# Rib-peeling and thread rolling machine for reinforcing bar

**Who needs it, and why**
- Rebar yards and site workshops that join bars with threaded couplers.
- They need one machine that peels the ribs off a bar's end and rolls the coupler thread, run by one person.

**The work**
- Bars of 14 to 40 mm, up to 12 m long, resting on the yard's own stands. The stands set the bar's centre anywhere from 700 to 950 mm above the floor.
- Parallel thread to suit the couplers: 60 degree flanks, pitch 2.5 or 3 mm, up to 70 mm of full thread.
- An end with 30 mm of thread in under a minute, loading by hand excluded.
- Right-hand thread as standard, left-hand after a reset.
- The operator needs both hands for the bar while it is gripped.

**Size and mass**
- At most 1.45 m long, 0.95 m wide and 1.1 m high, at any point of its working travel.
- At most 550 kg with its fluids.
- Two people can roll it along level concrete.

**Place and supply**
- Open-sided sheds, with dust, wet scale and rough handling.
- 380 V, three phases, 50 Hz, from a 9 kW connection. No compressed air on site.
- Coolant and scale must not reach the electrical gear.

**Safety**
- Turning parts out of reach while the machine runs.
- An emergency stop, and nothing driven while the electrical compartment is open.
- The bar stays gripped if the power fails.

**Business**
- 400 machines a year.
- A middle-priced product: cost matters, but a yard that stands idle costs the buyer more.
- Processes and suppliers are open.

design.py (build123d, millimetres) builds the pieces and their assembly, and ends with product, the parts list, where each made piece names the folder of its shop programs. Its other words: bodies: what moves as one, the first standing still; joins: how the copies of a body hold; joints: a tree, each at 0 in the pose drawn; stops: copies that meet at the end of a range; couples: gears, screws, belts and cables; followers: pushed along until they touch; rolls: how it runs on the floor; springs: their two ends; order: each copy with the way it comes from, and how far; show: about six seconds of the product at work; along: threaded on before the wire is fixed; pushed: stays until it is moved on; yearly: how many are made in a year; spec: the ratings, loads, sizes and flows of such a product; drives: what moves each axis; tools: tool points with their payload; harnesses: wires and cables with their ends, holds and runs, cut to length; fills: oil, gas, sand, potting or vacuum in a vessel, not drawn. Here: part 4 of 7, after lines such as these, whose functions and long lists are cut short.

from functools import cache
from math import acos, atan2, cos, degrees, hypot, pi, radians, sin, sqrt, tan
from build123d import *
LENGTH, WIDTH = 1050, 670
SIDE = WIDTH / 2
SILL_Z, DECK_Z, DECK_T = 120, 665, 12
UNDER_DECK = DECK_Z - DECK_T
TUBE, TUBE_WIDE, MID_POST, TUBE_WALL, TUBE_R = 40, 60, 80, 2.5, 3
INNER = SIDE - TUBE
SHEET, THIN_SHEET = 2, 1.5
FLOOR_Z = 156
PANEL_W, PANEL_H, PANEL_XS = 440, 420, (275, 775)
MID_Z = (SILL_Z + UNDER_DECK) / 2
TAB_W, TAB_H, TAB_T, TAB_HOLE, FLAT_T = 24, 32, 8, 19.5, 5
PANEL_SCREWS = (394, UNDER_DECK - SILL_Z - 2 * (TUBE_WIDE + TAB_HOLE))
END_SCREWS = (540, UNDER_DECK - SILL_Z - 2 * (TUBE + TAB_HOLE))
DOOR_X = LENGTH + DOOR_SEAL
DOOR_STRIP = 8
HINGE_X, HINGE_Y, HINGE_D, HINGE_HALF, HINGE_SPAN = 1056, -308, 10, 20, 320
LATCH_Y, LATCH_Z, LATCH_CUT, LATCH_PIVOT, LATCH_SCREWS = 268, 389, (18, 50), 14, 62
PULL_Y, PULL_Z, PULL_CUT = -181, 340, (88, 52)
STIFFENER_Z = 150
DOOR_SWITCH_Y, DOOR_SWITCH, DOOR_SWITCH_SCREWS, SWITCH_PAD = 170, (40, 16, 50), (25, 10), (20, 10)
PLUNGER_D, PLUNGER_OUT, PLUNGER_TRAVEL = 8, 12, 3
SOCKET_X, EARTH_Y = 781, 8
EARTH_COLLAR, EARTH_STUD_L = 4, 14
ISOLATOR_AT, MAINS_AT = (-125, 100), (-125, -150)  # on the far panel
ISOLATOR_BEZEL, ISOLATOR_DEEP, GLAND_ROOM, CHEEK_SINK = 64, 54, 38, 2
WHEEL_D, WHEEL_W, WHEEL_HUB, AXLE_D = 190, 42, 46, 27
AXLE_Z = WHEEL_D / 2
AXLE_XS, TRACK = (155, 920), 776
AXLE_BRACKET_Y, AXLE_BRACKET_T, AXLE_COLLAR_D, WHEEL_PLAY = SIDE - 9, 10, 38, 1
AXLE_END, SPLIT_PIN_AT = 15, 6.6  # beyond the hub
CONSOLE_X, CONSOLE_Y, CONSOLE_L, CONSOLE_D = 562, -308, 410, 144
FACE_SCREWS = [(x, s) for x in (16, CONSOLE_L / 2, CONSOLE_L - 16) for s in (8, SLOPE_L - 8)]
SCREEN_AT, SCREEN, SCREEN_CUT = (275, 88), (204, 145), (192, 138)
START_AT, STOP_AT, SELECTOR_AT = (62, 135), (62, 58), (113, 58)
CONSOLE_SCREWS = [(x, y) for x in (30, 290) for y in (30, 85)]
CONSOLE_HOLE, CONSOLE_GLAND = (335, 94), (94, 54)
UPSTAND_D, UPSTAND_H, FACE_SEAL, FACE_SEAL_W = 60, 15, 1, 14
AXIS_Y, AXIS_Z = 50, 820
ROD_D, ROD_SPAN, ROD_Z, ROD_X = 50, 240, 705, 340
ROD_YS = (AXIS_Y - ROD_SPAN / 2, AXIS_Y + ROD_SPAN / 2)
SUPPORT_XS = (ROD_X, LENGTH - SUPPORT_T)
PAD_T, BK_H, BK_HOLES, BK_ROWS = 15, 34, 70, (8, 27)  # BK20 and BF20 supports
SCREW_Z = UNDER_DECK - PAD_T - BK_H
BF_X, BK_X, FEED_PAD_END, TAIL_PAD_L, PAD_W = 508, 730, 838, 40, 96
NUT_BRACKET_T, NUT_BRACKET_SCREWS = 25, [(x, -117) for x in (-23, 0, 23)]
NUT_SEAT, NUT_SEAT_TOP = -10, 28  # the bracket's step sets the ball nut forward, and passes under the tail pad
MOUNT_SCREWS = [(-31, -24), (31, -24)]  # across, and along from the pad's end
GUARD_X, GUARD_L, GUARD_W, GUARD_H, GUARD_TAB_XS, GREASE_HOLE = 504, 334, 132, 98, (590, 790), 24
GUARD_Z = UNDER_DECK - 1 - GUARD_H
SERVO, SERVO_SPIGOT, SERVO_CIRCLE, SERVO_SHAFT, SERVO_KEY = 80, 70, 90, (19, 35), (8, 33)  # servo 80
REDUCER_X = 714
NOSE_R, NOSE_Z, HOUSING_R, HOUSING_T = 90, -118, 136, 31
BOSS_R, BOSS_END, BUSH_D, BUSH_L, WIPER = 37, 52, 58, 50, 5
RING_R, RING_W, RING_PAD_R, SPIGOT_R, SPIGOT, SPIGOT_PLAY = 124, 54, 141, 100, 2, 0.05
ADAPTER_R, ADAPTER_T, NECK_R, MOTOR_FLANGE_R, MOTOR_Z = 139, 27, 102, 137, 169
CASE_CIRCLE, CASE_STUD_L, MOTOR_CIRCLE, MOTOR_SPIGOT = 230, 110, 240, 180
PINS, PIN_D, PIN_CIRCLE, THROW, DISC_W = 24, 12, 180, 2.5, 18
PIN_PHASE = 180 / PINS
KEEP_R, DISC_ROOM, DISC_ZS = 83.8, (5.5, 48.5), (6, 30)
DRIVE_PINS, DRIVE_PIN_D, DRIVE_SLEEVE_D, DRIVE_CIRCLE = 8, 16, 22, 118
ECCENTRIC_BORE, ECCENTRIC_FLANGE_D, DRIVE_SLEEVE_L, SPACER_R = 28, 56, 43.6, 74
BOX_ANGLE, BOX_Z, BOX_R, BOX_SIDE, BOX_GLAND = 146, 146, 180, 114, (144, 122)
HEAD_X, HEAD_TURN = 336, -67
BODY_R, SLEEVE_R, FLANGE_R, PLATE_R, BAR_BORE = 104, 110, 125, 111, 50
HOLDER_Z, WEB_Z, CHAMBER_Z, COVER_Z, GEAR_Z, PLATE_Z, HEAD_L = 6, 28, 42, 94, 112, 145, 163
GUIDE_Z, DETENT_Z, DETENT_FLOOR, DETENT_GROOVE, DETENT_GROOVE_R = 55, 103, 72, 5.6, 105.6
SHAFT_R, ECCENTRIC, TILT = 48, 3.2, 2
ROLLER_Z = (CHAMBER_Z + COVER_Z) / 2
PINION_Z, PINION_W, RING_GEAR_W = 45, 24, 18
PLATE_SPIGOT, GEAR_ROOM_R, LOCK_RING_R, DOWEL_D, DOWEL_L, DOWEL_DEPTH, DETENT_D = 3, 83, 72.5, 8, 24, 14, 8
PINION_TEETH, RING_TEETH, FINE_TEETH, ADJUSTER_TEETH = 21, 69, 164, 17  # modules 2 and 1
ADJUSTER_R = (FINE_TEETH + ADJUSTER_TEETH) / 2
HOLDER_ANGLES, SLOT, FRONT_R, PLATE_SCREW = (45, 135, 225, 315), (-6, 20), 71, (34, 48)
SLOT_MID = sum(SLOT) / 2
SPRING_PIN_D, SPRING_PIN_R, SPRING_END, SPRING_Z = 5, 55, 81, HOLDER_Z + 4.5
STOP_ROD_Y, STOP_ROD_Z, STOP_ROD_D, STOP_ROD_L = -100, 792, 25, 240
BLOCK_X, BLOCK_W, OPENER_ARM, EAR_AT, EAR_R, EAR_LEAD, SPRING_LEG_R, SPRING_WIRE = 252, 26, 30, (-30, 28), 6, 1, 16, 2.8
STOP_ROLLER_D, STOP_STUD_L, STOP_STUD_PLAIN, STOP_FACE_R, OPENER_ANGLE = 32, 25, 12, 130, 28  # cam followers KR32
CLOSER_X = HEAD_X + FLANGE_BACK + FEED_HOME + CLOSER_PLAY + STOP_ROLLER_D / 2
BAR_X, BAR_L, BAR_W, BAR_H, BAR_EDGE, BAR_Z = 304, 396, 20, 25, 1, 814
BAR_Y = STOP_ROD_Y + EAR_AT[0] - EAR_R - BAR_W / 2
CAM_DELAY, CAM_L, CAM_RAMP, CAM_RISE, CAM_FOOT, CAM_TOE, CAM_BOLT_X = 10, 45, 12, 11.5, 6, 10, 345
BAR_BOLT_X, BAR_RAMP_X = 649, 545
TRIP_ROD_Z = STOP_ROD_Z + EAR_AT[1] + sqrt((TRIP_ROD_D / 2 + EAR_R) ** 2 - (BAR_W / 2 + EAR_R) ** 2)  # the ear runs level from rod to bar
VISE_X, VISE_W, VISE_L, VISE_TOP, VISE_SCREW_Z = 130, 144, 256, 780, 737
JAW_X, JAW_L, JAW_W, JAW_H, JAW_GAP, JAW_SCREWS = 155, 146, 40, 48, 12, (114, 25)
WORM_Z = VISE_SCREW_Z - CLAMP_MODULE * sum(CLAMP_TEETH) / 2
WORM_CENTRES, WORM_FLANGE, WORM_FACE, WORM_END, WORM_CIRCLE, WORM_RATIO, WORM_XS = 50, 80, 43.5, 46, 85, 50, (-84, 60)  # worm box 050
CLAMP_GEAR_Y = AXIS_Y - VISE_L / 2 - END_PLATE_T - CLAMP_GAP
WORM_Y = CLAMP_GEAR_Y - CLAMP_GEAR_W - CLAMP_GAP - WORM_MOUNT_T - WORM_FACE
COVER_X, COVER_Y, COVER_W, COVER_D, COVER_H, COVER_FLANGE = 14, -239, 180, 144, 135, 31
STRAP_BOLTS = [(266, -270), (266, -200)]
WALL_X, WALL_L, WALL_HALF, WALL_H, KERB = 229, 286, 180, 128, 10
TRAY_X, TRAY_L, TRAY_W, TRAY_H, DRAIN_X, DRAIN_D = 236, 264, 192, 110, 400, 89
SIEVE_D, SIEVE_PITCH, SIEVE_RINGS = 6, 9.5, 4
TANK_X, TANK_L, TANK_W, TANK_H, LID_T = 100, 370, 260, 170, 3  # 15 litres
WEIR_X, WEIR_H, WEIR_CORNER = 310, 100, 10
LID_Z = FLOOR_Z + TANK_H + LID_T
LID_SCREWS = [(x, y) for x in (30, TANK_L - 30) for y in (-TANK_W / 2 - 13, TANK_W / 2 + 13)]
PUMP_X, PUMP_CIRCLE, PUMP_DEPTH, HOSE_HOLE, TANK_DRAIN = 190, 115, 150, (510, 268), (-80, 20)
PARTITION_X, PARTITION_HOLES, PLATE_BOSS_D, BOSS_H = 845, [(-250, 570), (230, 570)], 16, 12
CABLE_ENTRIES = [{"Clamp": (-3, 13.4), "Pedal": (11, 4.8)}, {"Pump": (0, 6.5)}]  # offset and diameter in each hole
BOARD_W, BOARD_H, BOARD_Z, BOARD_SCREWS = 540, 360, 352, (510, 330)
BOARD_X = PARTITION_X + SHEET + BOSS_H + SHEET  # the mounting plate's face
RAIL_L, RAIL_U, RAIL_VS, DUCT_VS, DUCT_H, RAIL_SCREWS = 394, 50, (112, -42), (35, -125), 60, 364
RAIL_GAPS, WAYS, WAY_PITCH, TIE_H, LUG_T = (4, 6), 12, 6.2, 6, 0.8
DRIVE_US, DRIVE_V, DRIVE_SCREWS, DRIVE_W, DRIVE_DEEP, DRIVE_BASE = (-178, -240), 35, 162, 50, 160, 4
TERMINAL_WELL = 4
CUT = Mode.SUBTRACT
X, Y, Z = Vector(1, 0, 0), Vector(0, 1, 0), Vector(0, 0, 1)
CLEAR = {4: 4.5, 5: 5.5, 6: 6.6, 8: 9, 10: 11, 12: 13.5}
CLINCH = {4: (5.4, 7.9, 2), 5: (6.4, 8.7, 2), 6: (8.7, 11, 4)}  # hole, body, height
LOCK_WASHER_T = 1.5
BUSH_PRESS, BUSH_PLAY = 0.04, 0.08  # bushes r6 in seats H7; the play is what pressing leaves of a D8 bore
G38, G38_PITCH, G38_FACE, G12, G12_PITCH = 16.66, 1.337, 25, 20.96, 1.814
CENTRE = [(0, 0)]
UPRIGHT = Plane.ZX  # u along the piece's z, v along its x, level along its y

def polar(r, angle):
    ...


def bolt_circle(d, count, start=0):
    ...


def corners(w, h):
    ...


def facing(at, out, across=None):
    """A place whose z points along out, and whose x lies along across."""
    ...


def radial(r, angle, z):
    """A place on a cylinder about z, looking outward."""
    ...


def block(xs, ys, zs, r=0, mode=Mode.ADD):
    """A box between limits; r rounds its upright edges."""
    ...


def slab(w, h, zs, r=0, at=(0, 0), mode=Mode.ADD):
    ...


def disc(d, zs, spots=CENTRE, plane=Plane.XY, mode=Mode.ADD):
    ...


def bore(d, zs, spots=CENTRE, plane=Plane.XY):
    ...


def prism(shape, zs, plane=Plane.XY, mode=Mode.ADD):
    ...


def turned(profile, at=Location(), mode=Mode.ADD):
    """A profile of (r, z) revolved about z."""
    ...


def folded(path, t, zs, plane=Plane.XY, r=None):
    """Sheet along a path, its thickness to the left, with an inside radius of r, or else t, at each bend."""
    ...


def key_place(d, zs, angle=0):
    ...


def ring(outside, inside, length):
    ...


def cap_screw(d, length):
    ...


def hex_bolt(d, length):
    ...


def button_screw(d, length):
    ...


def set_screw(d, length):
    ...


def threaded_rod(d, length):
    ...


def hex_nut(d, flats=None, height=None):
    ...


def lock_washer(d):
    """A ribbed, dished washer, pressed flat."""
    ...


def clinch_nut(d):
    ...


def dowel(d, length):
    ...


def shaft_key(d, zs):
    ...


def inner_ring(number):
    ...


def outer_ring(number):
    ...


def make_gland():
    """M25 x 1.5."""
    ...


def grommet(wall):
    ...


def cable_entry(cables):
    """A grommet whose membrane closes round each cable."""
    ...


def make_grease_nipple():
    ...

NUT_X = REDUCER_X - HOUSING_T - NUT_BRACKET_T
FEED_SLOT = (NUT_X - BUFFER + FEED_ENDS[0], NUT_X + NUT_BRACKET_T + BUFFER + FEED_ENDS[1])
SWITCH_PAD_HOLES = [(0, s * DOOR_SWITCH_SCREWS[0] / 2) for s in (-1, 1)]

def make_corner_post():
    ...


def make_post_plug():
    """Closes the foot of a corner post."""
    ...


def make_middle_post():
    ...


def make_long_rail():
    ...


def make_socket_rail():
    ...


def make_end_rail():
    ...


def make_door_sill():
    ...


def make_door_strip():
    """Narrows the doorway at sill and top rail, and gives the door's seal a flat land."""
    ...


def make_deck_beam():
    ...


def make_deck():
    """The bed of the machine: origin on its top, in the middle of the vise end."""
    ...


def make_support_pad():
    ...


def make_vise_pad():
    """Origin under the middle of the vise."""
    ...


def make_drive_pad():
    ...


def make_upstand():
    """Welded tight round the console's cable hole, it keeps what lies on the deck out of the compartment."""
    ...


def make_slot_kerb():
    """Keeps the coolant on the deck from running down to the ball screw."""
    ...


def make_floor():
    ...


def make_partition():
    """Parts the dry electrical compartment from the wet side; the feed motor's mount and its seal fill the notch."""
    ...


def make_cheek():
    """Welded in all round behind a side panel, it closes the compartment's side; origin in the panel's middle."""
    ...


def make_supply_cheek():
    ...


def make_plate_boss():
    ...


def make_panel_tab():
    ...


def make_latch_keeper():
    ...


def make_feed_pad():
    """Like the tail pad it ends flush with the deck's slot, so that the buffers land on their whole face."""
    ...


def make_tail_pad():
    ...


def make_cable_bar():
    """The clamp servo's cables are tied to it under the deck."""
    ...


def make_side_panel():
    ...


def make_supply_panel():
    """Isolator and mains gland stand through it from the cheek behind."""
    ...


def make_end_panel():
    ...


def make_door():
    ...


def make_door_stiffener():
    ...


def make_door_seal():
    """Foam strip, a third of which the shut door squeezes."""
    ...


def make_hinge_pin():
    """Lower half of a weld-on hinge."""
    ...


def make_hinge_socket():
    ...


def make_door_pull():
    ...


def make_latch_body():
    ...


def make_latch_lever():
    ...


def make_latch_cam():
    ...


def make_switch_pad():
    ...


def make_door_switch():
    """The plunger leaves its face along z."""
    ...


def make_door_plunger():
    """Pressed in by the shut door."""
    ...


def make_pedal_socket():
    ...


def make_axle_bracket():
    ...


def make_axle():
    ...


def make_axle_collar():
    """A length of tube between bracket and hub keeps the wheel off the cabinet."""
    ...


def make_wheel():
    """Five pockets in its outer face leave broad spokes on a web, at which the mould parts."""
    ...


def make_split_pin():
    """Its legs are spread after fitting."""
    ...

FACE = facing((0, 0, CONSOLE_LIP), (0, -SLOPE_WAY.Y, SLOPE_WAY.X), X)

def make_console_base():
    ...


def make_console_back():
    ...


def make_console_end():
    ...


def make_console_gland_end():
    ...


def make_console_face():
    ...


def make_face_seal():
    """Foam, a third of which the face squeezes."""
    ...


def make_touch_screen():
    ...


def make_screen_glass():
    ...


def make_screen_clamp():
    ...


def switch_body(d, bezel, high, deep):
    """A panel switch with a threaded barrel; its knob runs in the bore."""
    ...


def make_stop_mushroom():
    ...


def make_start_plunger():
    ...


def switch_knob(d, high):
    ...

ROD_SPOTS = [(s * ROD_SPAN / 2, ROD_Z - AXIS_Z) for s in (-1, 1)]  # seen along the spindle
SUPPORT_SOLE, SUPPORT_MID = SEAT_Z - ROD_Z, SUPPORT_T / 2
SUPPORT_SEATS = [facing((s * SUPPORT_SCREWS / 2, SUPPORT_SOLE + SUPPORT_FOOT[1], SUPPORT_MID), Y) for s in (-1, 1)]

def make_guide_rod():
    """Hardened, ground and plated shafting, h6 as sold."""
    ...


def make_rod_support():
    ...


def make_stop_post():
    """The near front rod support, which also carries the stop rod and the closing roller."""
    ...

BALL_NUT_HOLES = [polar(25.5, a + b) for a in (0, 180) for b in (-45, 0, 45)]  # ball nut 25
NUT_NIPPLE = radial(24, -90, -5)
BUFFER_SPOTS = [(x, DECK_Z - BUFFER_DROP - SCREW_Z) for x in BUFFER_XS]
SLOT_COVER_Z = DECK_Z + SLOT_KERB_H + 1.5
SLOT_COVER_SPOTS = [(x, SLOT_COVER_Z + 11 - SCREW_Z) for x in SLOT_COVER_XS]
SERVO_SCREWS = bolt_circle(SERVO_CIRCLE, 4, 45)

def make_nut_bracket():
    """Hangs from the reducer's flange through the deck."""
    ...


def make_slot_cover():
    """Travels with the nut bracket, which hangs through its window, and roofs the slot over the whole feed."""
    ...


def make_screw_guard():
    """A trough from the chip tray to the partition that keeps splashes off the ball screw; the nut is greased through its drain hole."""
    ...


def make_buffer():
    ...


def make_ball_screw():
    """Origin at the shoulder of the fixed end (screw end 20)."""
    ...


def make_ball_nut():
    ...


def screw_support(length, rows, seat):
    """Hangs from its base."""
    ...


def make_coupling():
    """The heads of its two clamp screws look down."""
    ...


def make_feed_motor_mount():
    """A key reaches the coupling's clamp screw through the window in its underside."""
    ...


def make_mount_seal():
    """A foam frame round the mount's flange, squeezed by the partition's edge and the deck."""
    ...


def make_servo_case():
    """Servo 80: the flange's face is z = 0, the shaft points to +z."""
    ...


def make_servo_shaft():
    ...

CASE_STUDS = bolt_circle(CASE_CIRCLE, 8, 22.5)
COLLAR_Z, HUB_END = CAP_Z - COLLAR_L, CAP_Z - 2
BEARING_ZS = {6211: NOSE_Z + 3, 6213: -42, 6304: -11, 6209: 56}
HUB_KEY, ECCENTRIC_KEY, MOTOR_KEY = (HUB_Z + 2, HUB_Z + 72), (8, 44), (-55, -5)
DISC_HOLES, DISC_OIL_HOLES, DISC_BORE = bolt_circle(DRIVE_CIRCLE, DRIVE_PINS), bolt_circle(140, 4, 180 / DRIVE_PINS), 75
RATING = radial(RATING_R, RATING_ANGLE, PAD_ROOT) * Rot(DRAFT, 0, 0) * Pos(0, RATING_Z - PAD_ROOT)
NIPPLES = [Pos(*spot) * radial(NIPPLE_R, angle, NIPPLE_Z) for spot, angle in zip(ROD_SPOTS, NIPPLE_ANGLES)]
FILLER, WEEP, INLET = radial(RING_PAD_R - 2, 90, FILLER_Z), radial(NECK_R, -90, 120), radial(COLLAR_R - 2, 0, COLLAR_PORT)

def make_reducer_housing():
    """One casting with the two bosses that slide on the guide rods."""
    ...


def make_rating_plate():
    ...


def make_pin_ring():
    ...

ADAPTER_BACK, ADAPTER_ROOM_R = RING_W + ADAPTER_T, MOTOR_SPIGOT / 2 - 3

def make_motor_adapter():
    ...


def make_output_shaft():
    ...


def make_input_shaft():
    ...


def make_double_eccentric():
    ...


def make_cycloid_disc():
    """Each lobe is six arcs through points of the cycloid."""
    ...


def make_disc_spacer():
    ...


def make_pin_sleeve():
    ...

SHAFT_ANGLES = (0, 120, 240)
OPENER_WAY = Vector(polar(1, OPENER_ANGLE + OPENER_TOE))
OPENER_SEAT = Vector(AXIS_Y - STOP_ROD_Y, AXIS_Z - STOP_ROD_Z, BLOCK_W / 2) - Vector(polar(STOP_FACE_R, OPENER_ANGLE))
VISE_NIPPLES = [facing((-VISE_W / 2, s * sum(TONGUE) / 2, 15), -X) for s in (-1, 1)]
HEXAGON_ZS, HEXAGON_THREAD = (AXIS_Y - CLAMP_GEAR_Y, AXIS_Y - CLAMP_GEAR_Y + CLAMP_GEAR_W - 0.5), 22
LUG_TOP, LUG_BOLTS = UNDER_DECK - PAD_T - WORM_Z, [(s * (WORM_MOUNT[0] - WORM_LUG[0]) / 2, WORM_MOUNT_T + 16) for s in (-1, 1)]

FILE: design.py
def make_chip_tray():
    """Holds five litres of chips, which are scooped out through the deck with the head at home."""
    w, sieve = TRAY_W / 2, sum((bolt_circle(2 * k * SIEVE_PITCH, 6 * k) for k in range(1, SIEVE_RINGS + 1)), CENTRE)
    with BuildPart() as p:
        folded([(-w, TRAY_H), (-w, 0), (w, 0), (w, TRAY_H)], SHEET, (0, TRAY_L), Plane.YZ)
        bore(SIEVE_D, (0, SHEET), [(DRAIN_X - TRAY_X + u, v) for u, v in sieve])
    return p.part


def trough_end(w, h):
    with BuildPart() as p:
        prism([(-w / 2, h), (-w / 2, 0, 2 * SHEET), (w / 2, 0, 2 * SHEET), (w / 2, h)], (0, SHEET))
    return p.part


@cache
def make_tray_end():
    return trough_end(TRAY_W, TRAY_H)


def make_downpipe():
    return ring(DRAIN_D, DRAIN_D - 4, UNDER_DECK - TRAY_H - LID_Z - 12)


def make_tank():
    w = TANK_W / 2
    with BuildPart() as p:
        folded([(-w - 22, TANK_H - SHEET), (-w, TANK_H - SHEET), (-w, 0), (w, 0), (w, TANK_H - SHEET), (w + 22, TANK_H - SHEET)], SHEET, (0, TANK_L), Plane.YZ)
        bore(CLINCH[5][0], (TANK_H - SHEET, TANK_H), LID_SCREWS)
    return p.part


@cache
def make_tank_end():
    return trough_end(TANK_W, TANK_H)


def make_tank_drain_end():
    with BuildPart() as p:
        add(make_tank_end())
        bore(18, (0, SHEET), [TANK_DRAIN])
    return p.part


def make_tank_weir():
    """Fines settle under the downpipe, and the coolant runs over it to the pump; its cut corners let the tank drain."""
    w = TANK_W / 2 - SHEET
    with BuildPart() as p:
        prism([(-w, WEIR_H), (-w, 0, -WEIR_CORNER), (w, 0, -WEIR_CORNER), (w, WEIR_H)], (0, SHEET))
    return p.part


def make_drain_socket():
    return ring(28, G38, 12)  # G3/8


@cache
def make_tank_lug():
    with BuildPart() as p:
        slab(30, 40, (0, FLAT_T))
        bore(CLEAR[5], (0, FLAT_T))
    return p.part


def make_tank_lid():
    zs, pump = (-LID_T, 0), PUMP_X - TANK_X
    with BuildPart() as p:
        block((-SHEET, TANK_L + SHEET), (-TANK_W / 2 - 22, TANK_W / 2 + 22), zs, 4)
        bore(95, zs, [(pump, 0), (DRAIN_X - TANK_X, 0)])
        bore(CLINCH[6][0], zs, [(pump + u, v) for u, v in bolt_circle(PUMP_CIRCLE, 4, 45)])
        bore(CLEAR[5], zs, LID_SCREWS)
    return p.part


def make_pump():
    """Immersion pump; its outlet looks along +y."""
    with BuildPart() as p:
        turned([(0, -PUMP_DEPTH), (45, -PUMP_DEPTH), (45, -120), (22, -112), (22, 0), (65, 0), (65, 8), (36, 8), (36, 42), (48, 46), (48, 150, 10), (0, 150)])
        disc(28, (0, 62), [(24, 0)], UPRIGHT)
        block((40, 75), (-28, 28), (75, 130), 4)
        bore(G38, (49, 62), [(24, 0)], UPRIGHT)
        bore(12, (0, 49), [(24, 0)], UPRIGHT)
        bore(G12, (-PUMP_DEPTH, 32))
        bore(CLEAR[6], (0, 8), bolt_circle(PUMP_CIRCLE, 4, 45))
    return p.part


def make_strainer():
    """Screws into the pump's inlet and keeps chips out of it."""
    with BuildPart() as p:
        turned([(0, -14), (30, -14, 2), (30, 0), (G12 / 2, 0), (G12 / 2, 10), (8, 10), (8, -2), (28, -2), (28, -12), (0, -12)])
        for angle in range(0, 180, 10):
            bore(2, (-31, 31), plane=Plane(radial(0, angle + 5, -7)))
    return p.part


# ---------------------------------------------------------------- switchgear
RAIL_SPOTS = [(RAIL_U + s * RAIL_SCREWS / 2, v) for v in RAIL_VS for s in (-1, 1)]
DUCT_SPOTS = [(RAIL_U + s * RAIL_SCREWS / 2, v) for v in DUCT_VS for s in (-1, 1)]
DRIVE_SPOTS = [(u, DRIVE_V + s * DRIVE_SCREWS / 2) for u in DRIVE_US for s in (-1, 1)]
# name: rail, width, height, depth
SWITCHGEAR = {"Overload relay": (0, 45, 78, 92), "Pump overload relay": (0, 45, 78, 92), "Terminal strip": (0, 75, 48, 42), "PLC": (0, 114, 82, 75),
              "Safety relay": (0, 45, 82, 112), "Earth terminals": (0, 41, 48, 42),
              "Power supply": (1, 40, 82, 100), "Pump contactor": (1, 45, 58, 70), "Reverse contactor": (1, 45, 78, 86), "Forward contactor": (1, 45, 78, 86),
              "Line contactor": (1, 45, 78, 86), "Control breaker": (1, 54, 82, 70), "Main breaker": (1, 72, 82, 70)}
# name: count and pitch of the terminal screws in a row, and the toggle, armature, dial or cover on the front as width, height and rise
FRONTS = {"Terminal strip": (WAYS, WAY_PITCH, (71, 6, 1)), "PLC": (15, 7, (60, 24, 1.5)), "Safety relay": (8, 5, (8, 28, 1)), "Earth terminals": (5, 8, (38, 6, 1)),
          "Power supply": (4, 7, (8, 8, 1)), "Pump contactor": (4, 10, (14, 8, 2)), "Control breaker": (4, 13, (48, 8, 9)), "Main breaker": (4, 18, (64, 8, 9)),
          **dict.fromkeys(("Overload relay", "Pump overload relay"), (3, 12, (16, 16, 3))),
          **dict.fromkeys(("Reverse contactor", "Forward contactor", "Line contactor"), (3, 12, (18, 12, 3)))}
TERMINAL_US = {"Terminal strip": [WAY_PITCH * k for k in (-5, 1)], "PLC": (-26, 32)}  # where a unit has two groups
DUCTS = ("Upper duct", "Lower duct")


def rail_u(name):
    """The units stand side by side in the order of their list."""
    rail, width = SWITCHGEAR[name][:2]
    before = list(SWITCHGEAR.values())[: list(SWITCHGEAR).index(name)]
    return RAIL_U - RAIL_L / 2 + 3 + sum(w + RAIL_GAPS[r] for r, w, *_ in before if r == rail) + width / 2


def make_mounting_plate():
    zs = (-SHEET, 0)
    with BuildPart() as p:
        slab(BOARD_W, BOARD_H, zs, 4)
        bore(CLEAR[6], zs, corners(*BOARD_SCREWS))
        bore(CLINCH[4][0], zs, RAIL_SPOTS + DUCT_SPOTS + DRIVE_SPOTS)
    return p.part


@cache
def make_din_rail():
    """35 x 7.5."""
    half = [(13.5, 0), (13.5, 6.5), (17.5, 6.5), (17.5, 7.5), (12.5, 7.5), (12.5, 1)]
    with BuildPart() as p:
        prism(half + [(-u, v) for u, v in half[::-1]], (-RAIL_L / 2, RAIL_L / 2), Plane.YZ)
        bore(CLEAR[4], (0, 1), [(s * RAIL_SCREWS / 2, 0) for s in (-1, 1)])
    return p.part


@cache
def make_duct_lid():
    half = [(21.2, 1.2), (21.2, -5), (19.5, -3.6), (20, -3), (20, 0)]
    with BuildPart() as p:
        prism(half + [(-u, v) for u, v in half[::-1]], (-RAIL_L / 2, RAIL_L / 2), Plane.YZ)
    return p.part


def duct(**rails):
    """A finger is broken out wherever wires leave for a unit on the rail above or below."""
    with BuildPart() as p:
        slab(RAIL_L, 40, (0, 10))
        slab(RAIL_L, 36, (2, 10), mode=CUT)
        with BuildSketch(Plane.XY.offset(10)):
            for side, v in (("above", 19), ("below", -19)):
                exits = [rail_u(name) + u - RAIL_U for name, (rail, *_) in SWITCHGEAR.items() if rail == rails.get(side) for u in TERMINAL_US.get(name, [0])]
                with Locations(*[(u, v) for u in range(5 - RAIL_L // 2, RAIL_L // 2, 12) if all(abs(u - at) > 13 for at in exits)]):
                    Rectangle(6, 2)
        extrude(amount=DUCT_H - 10)
        for s in (-1, 1):
            slab(RAIL_L, 1.4, (DUCT_H - 5, DUCT_H - 2.95), at=(0, 20 * s), mode=CUT)
        bore(CLEAR[4], (0, 2), [(s * RAIL_SCREWS / 2, 0) for s in (-1, 1)])
    return p.part


def rail_unit(name):
    """A unit that clips over the rail's lips; z = 0 is the top of the rail."""
    (_, w, h, deep), (screws, pitch, (front_w, front_h, rise)) = SWITCHGEAR[name], FRONTS[name]
    shoulder = 0.7 * deep
    half = [(17.6, 0), (17.6, -1.05), (17, -1.05), (17.6, -4), (h / 2, -4), (h / 2, shoulder), (h / 4, shoulder), (h / 4, deep)]
    with BuildPart() as p:
        prism(half + [(-u, v) for u, v in half[::-1]], (-w / 2, w / 2), Plane.YZ)
        slab(front_w, front_h, (deep, deep + rise))
        with BuildSketch(Plane.XY.offset(shoulder)):
            with GridLocations(pitch, 0.75 * h, screws, 2):
                Circle(min(0.3 * pitch, TERMINAL_WELL))
        extrude(amount=-TERMINAL_WELL, mode=CUT)
    return p.part


def make_isolator_block():
    """Clips onto the barrel of its handle, behind the nut."""
    end = -ISOLATOR_DEEP
    with BuildPart() as p:
        slab(56, 60, (end - 2, -16), 3)
        turned([(0, end), (10, end), (10, end + 5), (9.6, end + 5), (10, end + 7), (10, -16), (0, -16)], mode=CUT)
    return p.part


@cache
def make_earth_stud():
    """Its bare collar carries the lug clear of the painted sheet."""
    with BuildPart() as p:
        turned([(0, 0), (6, 0), (6, EARTH_COLLAR), (3, EARTH_COLLAR), (3, EARTH_STUD_L, -0.6), (0, EARTH_STUD_L)])
    return p.part


@cache
def make_earth_nut():
    with BuildPart() as p:
        add(hex_nut(6))
        prism([polar(6.5 - 1.3 * (k % 2), 15 * k) for k in range(24)], (0, 0.7))
        bore(6, (0, 0.7))
    return p.part


@cache
def make_tie_mount():
    """The cable lies along x; the tie passes under the bridge."""
    with BuildPart() as p:
        slab(20, 20, (0, 2), 2)
        slab(12, 8, (2, TIE_H))
        slab(6, 8, (2, TIE_H - 1.5), mode=CUT)
    return p.part


@cache
def make_servo_drive():
    with BuildPart() as p:
        slab(DRIVE_W, DRIVE_SCREWS + 12, (0, DRIVE_BASE))
        slab(DRIVE_W, DRIVE_SCREWS - 12, (DRIVE_BASE, DRIVE_DEEP), 2)
        bore(CLEAR[4], (0, DRIVE_BASE), [(0, s * DRIVE_SCREWS / 2) for s in (-1, 1)])
        for z in range(10, 120, 10):  # heat sink
            slab(12, DRIVE_SCREWS, (z, z + 7), at=(DRIVE_W / 2, 0), mode=CUT)
        slab(36, 14, (DRIVE_DEEP - 1, DRIVE_DEEP), at=(0, 58), mode=CUT)  # display and keys
        disc(6, (DRIVE_DEEP, DRIVE_DEEP + 1), [(u, 40) for u in range(-15, 16, 10)])
    return p.part


# ---------------------------------------------------------------- places
FLIP = Rot(180, 0, 0)


def along(x, y=AXIS_Y, z=AXIS_Z):
    """A place whose z runs along the spindle and whose y points up."""
    return facing((x, y, z), X, Y)


def on(place, spots, z=0, turn=Location()):
    return [place * Pos(*spot, z) * turn for spot in spots]


def tabs(panel, screws):
    """Each tab stands on the nearer rail."""
    return [panel * Pos(u, v) * Rot(0, 0, 180 * (v > 0)) for u, v in corners(*screws)]


def at_levels(places, *levels):
    return [place * Pos(0, 0, z) for place in places for z in levels]


DECK = Pos(0, 0, DECK_Z)
POSTS = on(Pos(LENGTH / 2, 0), corners(LENGTH - TUBE_WIDE, WIDTH - TUBE), SILL_Z)
PANELS = [facing((x, s * SIDE, MID_Z), Y * s) for s in (-1, 1) for x in PANEL_XS]
END_PANEL = facing((0, 0, MID_Z), -X)
DOOR = along(DOOR_X, 0, MID_Z)
LATCH = along(DOOR_X + SHEET, LATCH_Y, LATCH_Z)
LEVER = LATCH * Pos(0, LATCH_PIVOT)
HINGES = [Pos(HINGE_X, HINGE_Y, MID_Z + s * HINGE_SPAN / 2) for s in (-1, 1)]
WHEELS = [facing((x, s * TRACK / 2, AXLE_Z), Y * s) for x in AXLE_XS for s in (-1, 1)]
PIN_LEAN = Rot(0, 30, 0)
TOP_RAIL_Z, LOW_RAIL_Z = UNDER_DECK - TUBE_WIDE / 2, SILL_Z + TUBE_WIDE / 2
SOCKET = facing((SOCKET_X, -SIDE, TOP_RAIL_Z), -Y)
EARTH = along(LENGTH, EARTH_Y, SILL_Z + TUBE / 2)
CONSOLE = DECK * Pos(CONSOLE_X, CONSOLE_Y)
CONSOLE_FACE = CONSOLE * FACE * Pos(0, 0, FACE_SEAL)
SCREEN_PLACE, START, STOP, SELECTOR = on(CONSOLE_FACE, [SCREEN_AT, START_AT, STOP_AT, SELECTOR_AT], THIN_SHEET)
CHEEKS = [Pos(0, 2 * (CHEEK_SINK - SIDE) + SHEET) * PANELS[3] * Pos(0, 0, -CHEEK_SINK), PANELS[3] * Pos(0, 0, -CHEEK_SINK)]
ISOLATOR, MAINS = on(CHEEKS[1], [ISOLATOR_AT, MAINS_AT])
CONSOLE_PORT = along(CONSOLE_X + CONSOLE_L, CONSOLE_Y + CONSOLE_GLAND[0], DECK_Z + CONSOLE_GLAND[1])
BOARD = along(BOARD_X, 0, BOARD_Z)
ENTRIES = on(along(PARTITION_X + SHEET, 0, 0), PARTITION_HOLES)
EARTH_STUDS = {"Partition": along(PARTITION_X + SHEET, 285, 555), "Floor": Pos(975, -150, FLOOR_Z), "Mounting plate": BOARD * Pos(-190, -168),
               "Console base": CONSOLE * Pos(110, 120, SHEET), "Door": facing((DOOR_X, -268, 420), -X)}
CLAMP_TIES = [(218, -235), *((x, PARTITION_HOLES[0][0]) for x in range(390, 751, 120))]
PUMP_TIES = [(x, PARTITION_HOLES[1][0]) for x in range(440, 731, 145)]
TIES = {"Deck": [facing((*spot, UNDER_DECK), -Z) for spot in CLAMP_TIES + PUMP_TIES], "Partition": [along(PARTITION_X + SHEET, y, 545) for y in (120, -10)],
        "Console base": [CONSOLE * Pos(235, 126, SHEET)], "Console back": [CONSOLE * facing((125, CONSOLE_D - SHEET, 50), -Y)],
        "Supply cheek": [CHEEKS[1] * facing((MAINS_AT[0], -60, -SHEET), -Z, Y)]}
SWITCH_SEAT = Pos(LENGTH - TUBE / 2, DOOR_SWITCH_Y, UNDER_DECK - TUBE)
INTERLOCK = along(DOOR_X - PLUNGER_OUT, DOOR_SWITCH_Y, UNDER_DECK - TUBE - SWITCH_PAD[1] - DOOR_SWITCH[1] / 2)
GUARD_TABS = [facing((x, AXIS_Y + s * GUARD_W / 2, UNDER_DECK - TAB_HOLE), Y * s, X * s) for s in (-1, 1) for x in GUARD_TAB_XS]

REDUCER = along(REDUCER_X)
SPINDLE = REDUCER * Rot(0, 0, HEAD_TURN)
ROTOR = REDUCER * Rot(0, 0, PIN_PHASE)
DISCS = [ROTOR * Rot(0, 0, 180 * k) * Pos(THROW, 0, z) for k, z in enumerate(DISC_ZS)]
MOTOR = REDUCER * Pos(0, 0, MOTOR_Z) * Rot(0, 0, BOX_ANGLE)
MOTOR_PORT = MOTOR * facing((BOX_GLAND[0], BOX_SIDE / 2, BOX_GLAND[1]), Y)
SUPPORTS = [along(x, y, ROD_Z) for x in SUPPORT_XS for y in ROD_YS]
FEED_SCREW = along(BK_X, z=SCREW_Z)
FEED_TAIL = along(BF_X, z=SCREW_Z)
FEED_NUT = along(NUT_X, z=SCREW_Z)
BALL_NUT = FEED_NUT * Pos(0, 0, NUT_SEAT)
SERVOS = [facing((FEED_PAD_END + 10, AXIS_Y, SCREW_Z), -X, -Z), Pos(VISE_X - WORM_CENTRES, WORM_Y, WORM_Z - WORM_FLANGE)]

HEAD = along(HEAD_X) * Rot(0, 0, HEAD_TURN)
SEATS = [HEAD * Rot(0, 0, a) * Pos(SHAFT_R, 0, ROLLER_Z) for a in SHAFT_ANGLES]
SHAFTS = [seat * Rot(TILT, 0, 0) for seat in SEATS]
ROLLERS = [shaft * Pos(0, ECCENTRIC) for shaft in SHAFTS]
RING_GEAR_TURN = -degrees((GEAR_Z + RING_GEAR_W / 2 - ROLLER_Z) * sin(radians(TILT)) / SHAFT_R) * (1 - PINION_TEETH / RING_TEETH)
ADJUSTER = HEAD * Pos(ADJUSTER_R, 0, GEAR_Z) * Rot(0, 0, 180 - RING_GEAR_TURN * FINE_TEETH / ADJUSTER_TEETH)
HOLDERS = [HEAD * Rot(0, 0, a) for a in HOLDER_ANGLES]
HOLDER_SPRINGS = [holder * facing((SPRING_PIN_R + SPRING_PIN_D / 2, SLOT_MID, SPRING_Z), X) for holder in HOLDERS]
HOLDER_SPRING_L = SPRING_END - SPRING_PIN_R - SPRING_PIN_D / 2
DETENT = HEAD * radial(DETENT_FLOOR, 180, DETENT_Z)
DETENT_SPRING_L = BODY_R - (sqrt(DETENT_D**2 - DETENT_GROOVE**2) + DETENT_D) / 2 - DETENT_FLOOR
BLOCK = along(BLOCK_X, STOP_ROD_Y, STOP_ROD_Z)
STOP_ROLLERS = [BLOCK * facing(OPENER_SEAT, OPENER_WAY), facing((CLOSER_X, AXIS_Y - STOP_FACE_R, AXIS_Z), Y)]
BAR = Pos(0, BAR_Y, BAR_Z)
BAR_NUT_SEATS = [BAR * Pos(CAM_BOLT_X, 0, -CAM_FOOT) * FLIP, BAR * Pos(BAR_BOLT_X, 0, BAR_H + 2)]
TRIP_ROD = facing((BAR_X, BAR_Y, TRIP_ROD_Z), -X)

VISE = Pos(VISE_X, AXIS_Y, VISE_SCREW_Z)
VISE_WAYS = [VISE * facing((0, 0, 0), Y * s) for s in (-1, 1)]  # toward the operator, and away
JAWS = [Pos(JAW_X, AXIS_Y, AXIS_Z) * Rot(0, 0, a) * Pos(0, -JAW_GAP / 2) for a in (0, 180)]
WORM_BOX, CLAMP_PINION = (facing((VISE_X, y, WORM_Z), -Y) for y in (WORM_Y, CLAMP_GEAR_Y))
WORM_SEAT = facing((VISE_X, WORM_Y + WORM_FACE, WORM_Z), Y)
DRIVE_PADS = [Pos(VISE_X + x, WORM_Y + WORM_FACE + z, UNDER_DECK) for x, z in LUG_BOLTS]
CLAMP_WHEEL = VISE_WAYS[0] * Pos(0, 0, HEXAGON_ZS[0])
COVER = DECK * Pos(COVER_X, COVER_Y)
WALL = DECK * Pos(WALL_X, AXIS_Y)
TANK_END = along(TANK_X - SHEET, z=FLOOR_Z)
LID = Pos(TANK_X, AXIS_Y, LID_Z)
PUMP = Pos(PUMP_X, AXIS_Y, LID_Z)
BARBS = [PUMP * facing((0, 62, 24), Y), REDUCER * Pos(0, 0, COLLAR_Z) * INLET]


def on_rail(name):
    return BOARD * Pos(rail_u(name), RAIL_VS[SWITCHGEAR[name][0]], 7.5)


if __name__ == "__main__":
    assembly = Compound(children=[
        # cabinet
        *[place * make_corner_post() for place in POSTS],  # Corner post
        *[place * make_post_plug() for place in POSTS],  # Post plug
        *[place * make_middle_post() for place in [Pos(LENGTH / 2, s * (SIDE - TUBE / 2), SILL_Z + TUBE_WIDE) for s in (-1, 1)]],  # Middle post
        *[place * make_long_rail() for place in [along(TUBE_WIDE, s * (SIDE - TUBE / 2), z) for s, z in ((-1, LOW_RAIL_Z), (1, LOW_RAIL_Z), (1, TOP_RAIL_Z))]],  # Long rail
        along(TUBE_WIDE, TUBE / 2 - SIDE, TOP_RAIL_Z) * make_socket_rail(),  # Socket rail-1
        *[place * make_end_rail() for place in [facing((x, -INNER, z), Y) for x, z in ((TUBE / 2, SILL_Z + TUBE / 2), (TUBE / 2, UNDER_DECK - TUBE / 2), (LENGTH - TUBE / 2, UNDER_DECK - TUBE / 2))]],  # End rail
        facing((LENGTH - TUBE / 2, -INNER, SILL_Z + TUBE / 2), Y) * make_door_sill(),  # Door sill-1
        *[place * make_door_strip() for place in [facing((LENGTH - DOOR_STRIP / 2, -INNER, z), Y) for z in (SILL_Z + TUBE + DOOR_STRIP / 2, UNDER_DECK - TUBE - DOOR_STRIP / 2)]],  # Door strip
        *[place * make_deck_beam() for place in [along(TUBE, y, UNDER_DECK - TUBE / 2) for y in ROD_YS]],  # Deck beam
        DECK * make_deck(),  # Deck-1
        DECK * Pos(sum(FEED_SLOT) / 2, AXIS_Y) * make_slot_kerb(),  # Slot kerb-1
        *[place * make_support_pad() for place in [DECK * Pos(x + SUPPORT_MID, y) for x in SUPPORT_XS for y in ROD_YS]],  # Support pad
        *[place * make_vise_pad() for place in [DECK * Pos(VISE_X, AXIS_Y) * Rot(0, 0, a) for a in (0, 180)]],  # Vise pad
        *[place * make_drive_pad() for place in DRIVE_PADS],  # Drive pad
        CONSOLE * Pos(*CONSOLE_HOLE) * make_upstand(),  # Upstand-1
        Pos(0, 0, FLOOR_Z) * make_floor(),  # Floor-1
        along(PARTITION_X, 0, 0) * make_partition(),  # Partition-1
        CHEEKS[0] * make_cheek(),  # Cheek-1
        CHEEKS[1] * make_supply_cheek(),  # Supply cheek-1
        *[place * make_plate_boss() for place in on(BOARD, corners(*BOARD_SCREWS), -SHEET - BOSS_H) + at_levels([EARTH], -BOSS_H)],  # Plate boss
        *[place * make_panel_tab() for place in [at for panel, spots in zip([*PANELS, END_PANEL], 4 * [PANEL_SCREWS] + [END_SCREWS]) for at in tabs(panel, spots)] + GUARD_TABS],  # Panel tab
        LEVER * Pos(INNER - LATCH_Y, 0, -18) * make_latch_keeper(),  # Latch keeper-1
        Pos(BK_X, AXIS_Y, UNDER_DECK) * make_feed_pad(),  # Feed pad-1
        Pos(BF_X + 10, AXIS_Y, UNDER_DECK) * make_tail_pad(),  # Tail pad-1
        *[place * make_axle_bracket() for place in [facing((x, s * AXLE_BRACKET_Y, AXLE_Z), Y) for x in AXLE_XS for s in (-1, 1)]],  # Axle bracket
        *[place * make_axle() for place in [Pos(x, 0, AXLE_Z) * PIN_LEAN * Rot(90, 0, 0) for x in AXLE_XS]],  # Axle
        *[place * make_axle_collar() for place in at_levels(WHEELS, AXLE_BRACKET_Y + (AXLE_BRACKET_T - TRACK) / 2)],  # Axle collar
        *[place * make_wheel() for place in [wheel * Rot(0, 0, -9) for wheel in WHEELS]],  # Wheel
        *[place * ring(50, 28, 4) for place in at_levels(WHEELS, WHEEL_HUB / 2 + 0.1)],  # Wheel washer
        *[place * make_split_pin() for place in [Pos(at.position) * PIN_LEAN for at in at_levels(WHEELS, WHEEL_HUB / 2 + SPLIT_PIN_AT)]],  # Split pin
        *[place * make_side_panel() for place in PANELS[:3]],  # Side panel
        PANELS[3] * make_supply_panel(),  # Supply panel-1
        END_PANEL * make_end_panel(),  # End panel-1
        *[place * hex_bolt(6, 10) for place in [at for panel in PANELS for at in on(panel, corners(*PANEL_SCREWS), THIN_SHEET)] + on(END_PANEL, corners(*END_SCREWS), THIN_SHEET)],  # Panel screw
        DOOR * make_door(),  # Door-1
        *[place * make_door_stiffener() for place in [DOOR * Rot(0, 0, a) * Pos(0, STIFFENER_Z) for a in (0, 180)]],  # Door stiffener

        DOOR * make_door_seal(),  # Door seal-1
        *[place * make_hinge_pin() for place in HINGES],  # Hinge pin
        *[place * make_hinge_socket() for place in HINGES],  # Hinge socket
        along(DOOR_X + SHEET, PULL_Y, PULL_Z) * make_door_pull(),  # Door pull-1
        LATCH * make_latch_body(),  # Latch body-1
        LEVER * make_latch_lever(),  # Latch lever-1
        LEVER * Pos(0, 0, -18.1) * make_latch_cam(),  # Latch cam-1
        LEVER * Pos(0, 0, -21.9) * ring(9, 4.3, 0.8),  # Latch cam washer-1
        LEVER * Pos(0, 0, -21.9) * FLIP * button_screw(4, 8),  # Latch cam screw-1
        *[place * button_screw(4, 6) for place in on(LATCH, [(0, s * LATCH_SCREWS / 2) for s in (-1, 1)], -SHEET, FLIP)],  # Latch screw
        SWITCH_SEAT * make_switch_pad(),  # Switch pad-1
        INTERLOCK * make_door_switch(),  # Door switch-1
        INTERLOCK * make_door_plunger(),  # Door plunger-1
        *[place * cap_screw(5, 25) for place in on(SWITCH_SEAT, SWITCH_PAD_HOLES, -SWITCH_PAD[1] - DOOR_SWITCH[1], FLIP)],  # Door switch screw
        SOCKET * make_pedal_socket(),  # Pedal socket-1
        SOCKET * Pos(0, 0, -TUBE - 6) * hex_nut(24, 30, 6),  # Socket nut-1
        EARTH * ring(12, 6.4, 1.6),  # Earth washer-1
        EARTH * Pos(0, 0, 1.6) * hex_bolt(6, 12),  # Earth bolt-1
        Pos(*STRAP_BOLTS[0], UNDER_DECK) * make_cable_bar(),  # Cable bar-1
        *[place * ring(16, 8.4, 1.6) for place in on(DECK, STRAP_BOLTS)],  # Cable bar washer
        *[place * cap_screw(8, 25) for place in on(DECK, STRAP_BOLTS, 1.6)],  # Cable bar bolt
        *[place * grommet(DECK_T) for place in [DECK * Pos(*HOSE_HOLE), CONSOLE * Pos(*CONSOLE_HOLE)]],  # Grommet
        ENTRIES[0] * cable_entry(CABLE_ENTRIES[0]),  # Near grommet-1
        ENTRIES[1] * cable_entry(CABLE_ENTRIES[1]),  # Far grommet-1
        # console and switchgear
        CONSOLE * make_console_base(),  # Console base-1
        CONSOLE * make_console_back(),  # Console back-1
        along(CONSOLE_X, CONSOLE_Y, DECK_Z) * make_console_end(),  # Console end-1
        along(CONSOLE_X + CONSOLE_L - SHEET, CONSOLE_Y, DECK_Z) * make_console_gland_end(),  # Console gland end-1
        CONSOLE_FACE * make_console_face(),  # Console face-1
        CONSOLE_FACE * make_face_seal(),  # Face seal-1
        *[place * button_screw(6, 12) for place in on(CONSOLE, CONSOLE_SCREWS, SHEET)],  # Console screw
        *[place * hex_bolt(5, 10) for place in on(CONSOLE_FACE, FACE_SCREWS, THIN_SHEET)],  # Face screw
        *[place * clinch_nut(5) for place in on(CONSOLE * FACE, FACE_SCREWS[::2] + FACE_SCREWS[1::2], -SHEET, FLIP)],  # Face nut
        SCREEN_PLACE * make_touch_screen(),  # Touch screen-1
        SCREEN_PLACE * Pos(0, 6, 3) * make_screen_glass(),  # Screen glass-1
        *[place * make_screen_clamp() for place in [SCREEN_PLACE * Rot(0, 0, a) * Pos(SCREEN_CUT[0] / 2, 0) for a in (0, 180)]],  # Screen clamp
        STOP * switch_body(22, 30, 9, 50),  # Stop switch-1
        STOP * make_stop_mushroom(),  # Stop mushroom-1
        START * switch_body(16, 21, 4, 32),  # Start switch-1
        START * make_start_plunger(),  # Start plunger-1
        SELECTOR * switch_body(22, 30, 9, 50),  # Selector switch-1
        SELECTOR * Rot(0, 0, 45) * switch_knob(26, 9),  # Selector knob-1
        ISOLATOR * switch_body(22, ISOLATOR_BEZEL, 9, ISOLATOR_DEEP),  # Isolator-1
        ISOLATOR * switch_knob(52, 9),  # Isolator knob-1
        ISOLATOR * make_isolator_block(),  # Isolator block-1
        *[place * hex_nut(22, 26, 4) for place in at_levels([STOP, SELECTOR], -THIN_SHEET - 4) + at_levels([ISOLATOR], -SHEET - 4)],  # Switch nut
        START * Pos(0, 0, -THIN_SHEET - 3) * hex_nut(16, 19, 3),  # Start switch nut-1
        *[place * make_gland() for place in [CONSOLE_PORT, MAINS, MOTOR_PORT]],  # Gland
        *[place * hex_nut(25, 32, 6) for place in at_levels([CONSOLE_PORT, MAINS], -SHEET - 6)],  # Gland nut
        BOARD * make_mounting_plate(),  # Mounting plate-1
        *[place * button_screw(6, 10) for place in on(BOARD, corners(*BOARD_SCREWS))],  # Mounting plate screw
        *[place * make_din_rail() for place in on(BOARD, [(RAIL_U, v) for v in RAIL_VS])],  # DIN rail
        BOARD * Pos(RAIL_U, DUCT_VS[0]) * duct(above=0, below=1),  # Upper duct-1
        BOARD * Pos(RAIL_U, DUCT_VS[1]) * duct(above=1),  # Lower duct-1
        *[place * make_duct_lid() for place in on(BOARD, [(RAIL_U, v) for v in DUCT_VS], DUCT_H)],  # Duct lid
        *[place * make_earth_stud() for place in EARTH_STUDS.values()],  # Earth stud
        *[place * make_earth_nut() for place in at_levels(EARTH_STUDS.values(), EARTH_COLLAR + LUG_T)],  # Earth nut
        *[place * make_tie_mount() for place in sum(TIES.values(), [])],  # Tie mount
        *[place * make_servo_drive() for place in on(BOARD, [(u, DRIVE_V) for u in DRIVE_US])],  # Servo drive
        *[place * button_screw(4, 8) for place in on(BOARD, RAIL_SPOTS, 1) + on(BOARD, DUCT_SPOTS, 2) + on(BOARD, DRIVE_SPOTS, DRIVE_BASE)],  # Switchgear screw
        *[place * clinch_nut(4) for place in on(BOARD, RAIL_SPOTS + DUCT_SPOTS + DRIVE_SPOTS, -SHEET, FLIP)],  # Switchgear nut
        on_rail("Main breaker") * rail_unit("Main breaker"),  # Main breaker-1
        on_rail("Control breaker") * rail_unit("Control breaker"),  # Control breaker-1
        on_rail("Line contactor") * rail_unit("Line contactor"),  # Line contactor-1
        on_rail("Forward contactor") * rail_unit("Forward contactor"),  # Forward contactor-1
        on_rail("Reverse contactor") * rail_unit("Reverse contactor"),  # Reverse contactor-1
        on_rail("Overload relay") * rail_unit("Overload relay"),  # Overload relay-1
        on_rail("Pump contactor") * rail_unit("Pump contactor"),  # Pump contactor-1
        on_rail("Pump overload relay") * rail_unit("Pump overload relay"),  # Pump overload relay-1
        on_rail("Power supply") * rail_unit("Power supply"),  # Power supply-1
        on_rail("Safety relay") * rail_unit("Safety relay"),  # Safety relay-1
        on_rail("PLC") * rail_unit("PLC"),  # PLC-1
        on_rail("Terminal strip") * rail_unit("Terminal strip"),  # Terminal strip-1
        on_rail("Earth terminals") * rail_unit("Earth terminals"),  # Earth terminals-1
        # guides and feed
        SUPPORTS[0] * make_stop_post(),  # Stop post-1
        *[place * make_rod_support() for place in SUPPORTS[1:]],  # Rod support
        *[place * cap_screw(10, 35) for place in [at * seat for at in SUPPORTS for seat in SUPPORT_SEATS]],  # Support screw
        *[place * make_guide_rod() for place in SUPPORTS[:2]],  # Guide rod
        SUPPORTS[0] * radial(ROD_D / 2 + 6, 0, SUPPORT_MID) * set_screw(6, 6),  # Post set screw-1
        *[place * set_screw(10, 12) for place in [at * radial(ROD_D / 2 + 12, 90, SUPPORT_MID) for at in SUPPORTS[1:]]],  # Rod set screw
        *[place * ring(BUSH_D + BUSH_PRESS, ROD_D + BUSH_PLAY, BUSH_L) for place in at_levels(on(REDUCER, ROD_SPOTS), NOSE_Z + WIPER, BOSS_END - WIPER - BUSH_L)],  # Guide bush
        *[place * ring(BUSH_D + 1, ROD_D, WIPER) for place in at_levels(on(REDUCER, ROD_SPOTS), NOSE_Z, BOSS_END - WIPER)],  # Wiper
        *[place * make_grease_nipple() for place in [REDUCER * at for at in NIPPLES] + [VISE * at for at in VISE_NIPPLES] + [BALL_NUT * NUT_NIPPLE]],  # Grease nipple
        FEED_NUT * make_nut_bracket(),  # Nut bracket-1
        *[place * cap_screw(12, 45) for place in on(REDUCER, NUT_BRACKET_SCREWS, -HOUSING_T - NUT_BRACKET_T, FLIP)],  # Nut bracket screw
        *[place * make_buffer() for place in on(FEED_NUT, BUFFER_SPOTS, 0, FLIP) + on(FEED_NUT, BUFFER_SPOTS, NUT_BRACKET_T)],  # Buffer
        Pos(NUT_X, AXIS_Y, SLOT_COVER_Z) * make_slot_cover(),  # Slot cover-1
        *[place * button_screw(5, 10) for place in on(FEED_NUT, SLOT_COVER_SPOTS, -THIN_SHEET, FLIP)],  # Slot cover screw
        FEED_SCREW * make_ball_screw(),  # Ball screw-1
        BALL_NUT * make_ball_nut(),  # Ball nut-1
        *[place * cap_screw(6, 20) for place in on(BALL_NUT, BALL_NUT_HOLES, -10, FLIP)],  # Ball nut screw
        FEED_SCREW * screw_support(35, BK_ROWS, 30.1),  # Fixed support-1
        FEED_SCREW * ring(30, 20, 35),  # Fixed support ring-1
        FEED_TAIL * screw_support(20, [10], 20),  # Tail support-1
        *[place * cap_screw(8, 60) for place in on(Pos(0, AXIS_Y, SCREW_Z), [(x, s * BK_HOLES / 2) for x in (BF_X + 10, BK_X + BK_ROWS[0], BK_X + BK_ROWS[1]) for s in (-1, 1)], BK_H - 50, FLIP)],  # Screw support bolt
        FEED_SCREW * Pos(0, 0, 35) * hex_nut(20, 26, 11),  # Feed lock nut-1
        FEED_SCREW * Pos(0, 0, 56) * make_coupling(),  # Coupling-1
        along(FEED_PAD_END, z=SCREW_Z) * make_feed_motor_mount(),  # Feed motor mount-1
        SERVOS[0] * FLIP * make_mount_seal(),  # Mount seal-1
        *[place * cap_screw(8, 25) for place in on(Pos(FEED_PAD_END, AXIS_Y, SCREW_Z), [spot[::-1] for spot in MOUNT_SCREWS], BK_H - 12, FLIP)],  # Feed mount screw
        *[place * make_servo_case() for place in SERVOS],  # Servo case
        *[place * make_servo_shaft() for place in SERVOS],  # Servo shaft
        *[place * shaft_key(SERVO_SHAFT[0], SERVO_KEY) for place in [servo * key_place(SERVO_SHAFT[0], SERVO_KEY) for servo in SERVOS]],  # Servo key
        *[place * cap_screw(6, 16) for place in [at for servo in SERVOS for at in on(servo, SERVO_SCREWS, -8, FLIP)]],  # Servo screw
        Pos(GUARD_X, AXIS_Y, GUARD_Z) * make_screw_guard(),  # Screw guard-1
        *[place * hex_bolt(6, 10) for place in at_levels(GUARD_TABS, THIN_SHEET)],  # Guard bolt
        # reducer and motor
        REDUCER * make_reducer_housing(),  # Reducer housing-1
        REDUCER * RATING * make_rating_plate(),  # Rating plate-1
        REDUCER * make_pin_ring(),  # Pin ring-1
        REDUCER * make_motor_adapter(),  # Motor adapter-1
        *[place * threaded_rod(10, CASE_STUD_L) for place in on(REDUCER, CASE_STUDS, CASE_STUD_L - 15)],  # Case stud
        *[place * lock_washer(10) for place in on(REDUCER, CASE_STUDS, ADAPTER_BACK)],  # Case washer
        *[place * hex_nut(10) for place in on(REDUCER, CASE_STUDS, ADAPTER_BACK + LOCK_WASHER_T)],  # Case nut
        *[place * dowel(PIN_D, RING_W - 2 * SPIGOT) for place in on(ROTOR, bolt_circle(PIN_CIRCLE, PINS), SPIGOT)],  # Ring pin
        *[place * make_cycloid_disc() for place in DISCS],  # Cycloid disc
        REDUCER * Pos(0, 0, DISC_ZS[0] + DISC_W + 0.1) * make_disc_spacer(),  # Disc spacer-1
        SPINDLE * make_output_shaft(),  # Output shaft-1
        *[place * dowel(DRIVE_PIN_D, 60) for place in on(ROTOR, DISC_HOLES, -13)],  # Drive pin
        *[place * make_pin_sleeve() for place in on(ROTOR, DISC_HOLES, 4.6)],  # Pin sleeve
        ROTOR * make_input_shaft(),  # Input shaft-1
        ROTOR * make_double_eccentric(),  # Double eccentric-1
        ROTOR * key_place(ECCENTRIC_BORE, ECCENTRIC_KEY, 90) * shaft_key(ECCENTRIC_BORE, ECCENTRIC_KEY),  # Eccentric key-1
        *[place * ring(74.96, 45, 19) for place in at_levels(DISCS, -0.5)],  # Eccentric bearing
        REDUCER * Pos(0, 0, BEARING_ZS[6211]) * inner_ring(6211),  # Front bearing inner-1
        REDUCER * Pos(0, 0, BEARING_ZS[6211]) * outer_ring(6211),  # Front bearing outer-1
        REDUCER * Pos(0, 0, BEARING_ZS[6213]) * inner_ring(6213),  # Rear bearing inner-1
        REDUCER * Pos(0, 0, BEARING_ZS[6213]) * outer_ring(6213),  # Rear bearing outer-1
        REDUCER * Pos(0, 0, BEARING_ZS[6304]) * inner_ring(6304),  # Pilot bearing inner-1
        REDUCER * Pos(0, 0, BEARING_ZS[6304]) * outer_ring(6304),  # Pilot bearing outer-1
        REDUCER * Pos(0, 0, BEARING_ZS[6209]) * inner_ring(6209),  # Input bearing inner-1
        REDUCER * Pos(0, 0, BEARING_ZS[6209]) * outer_ring(6209),  # Input bearing outer-1
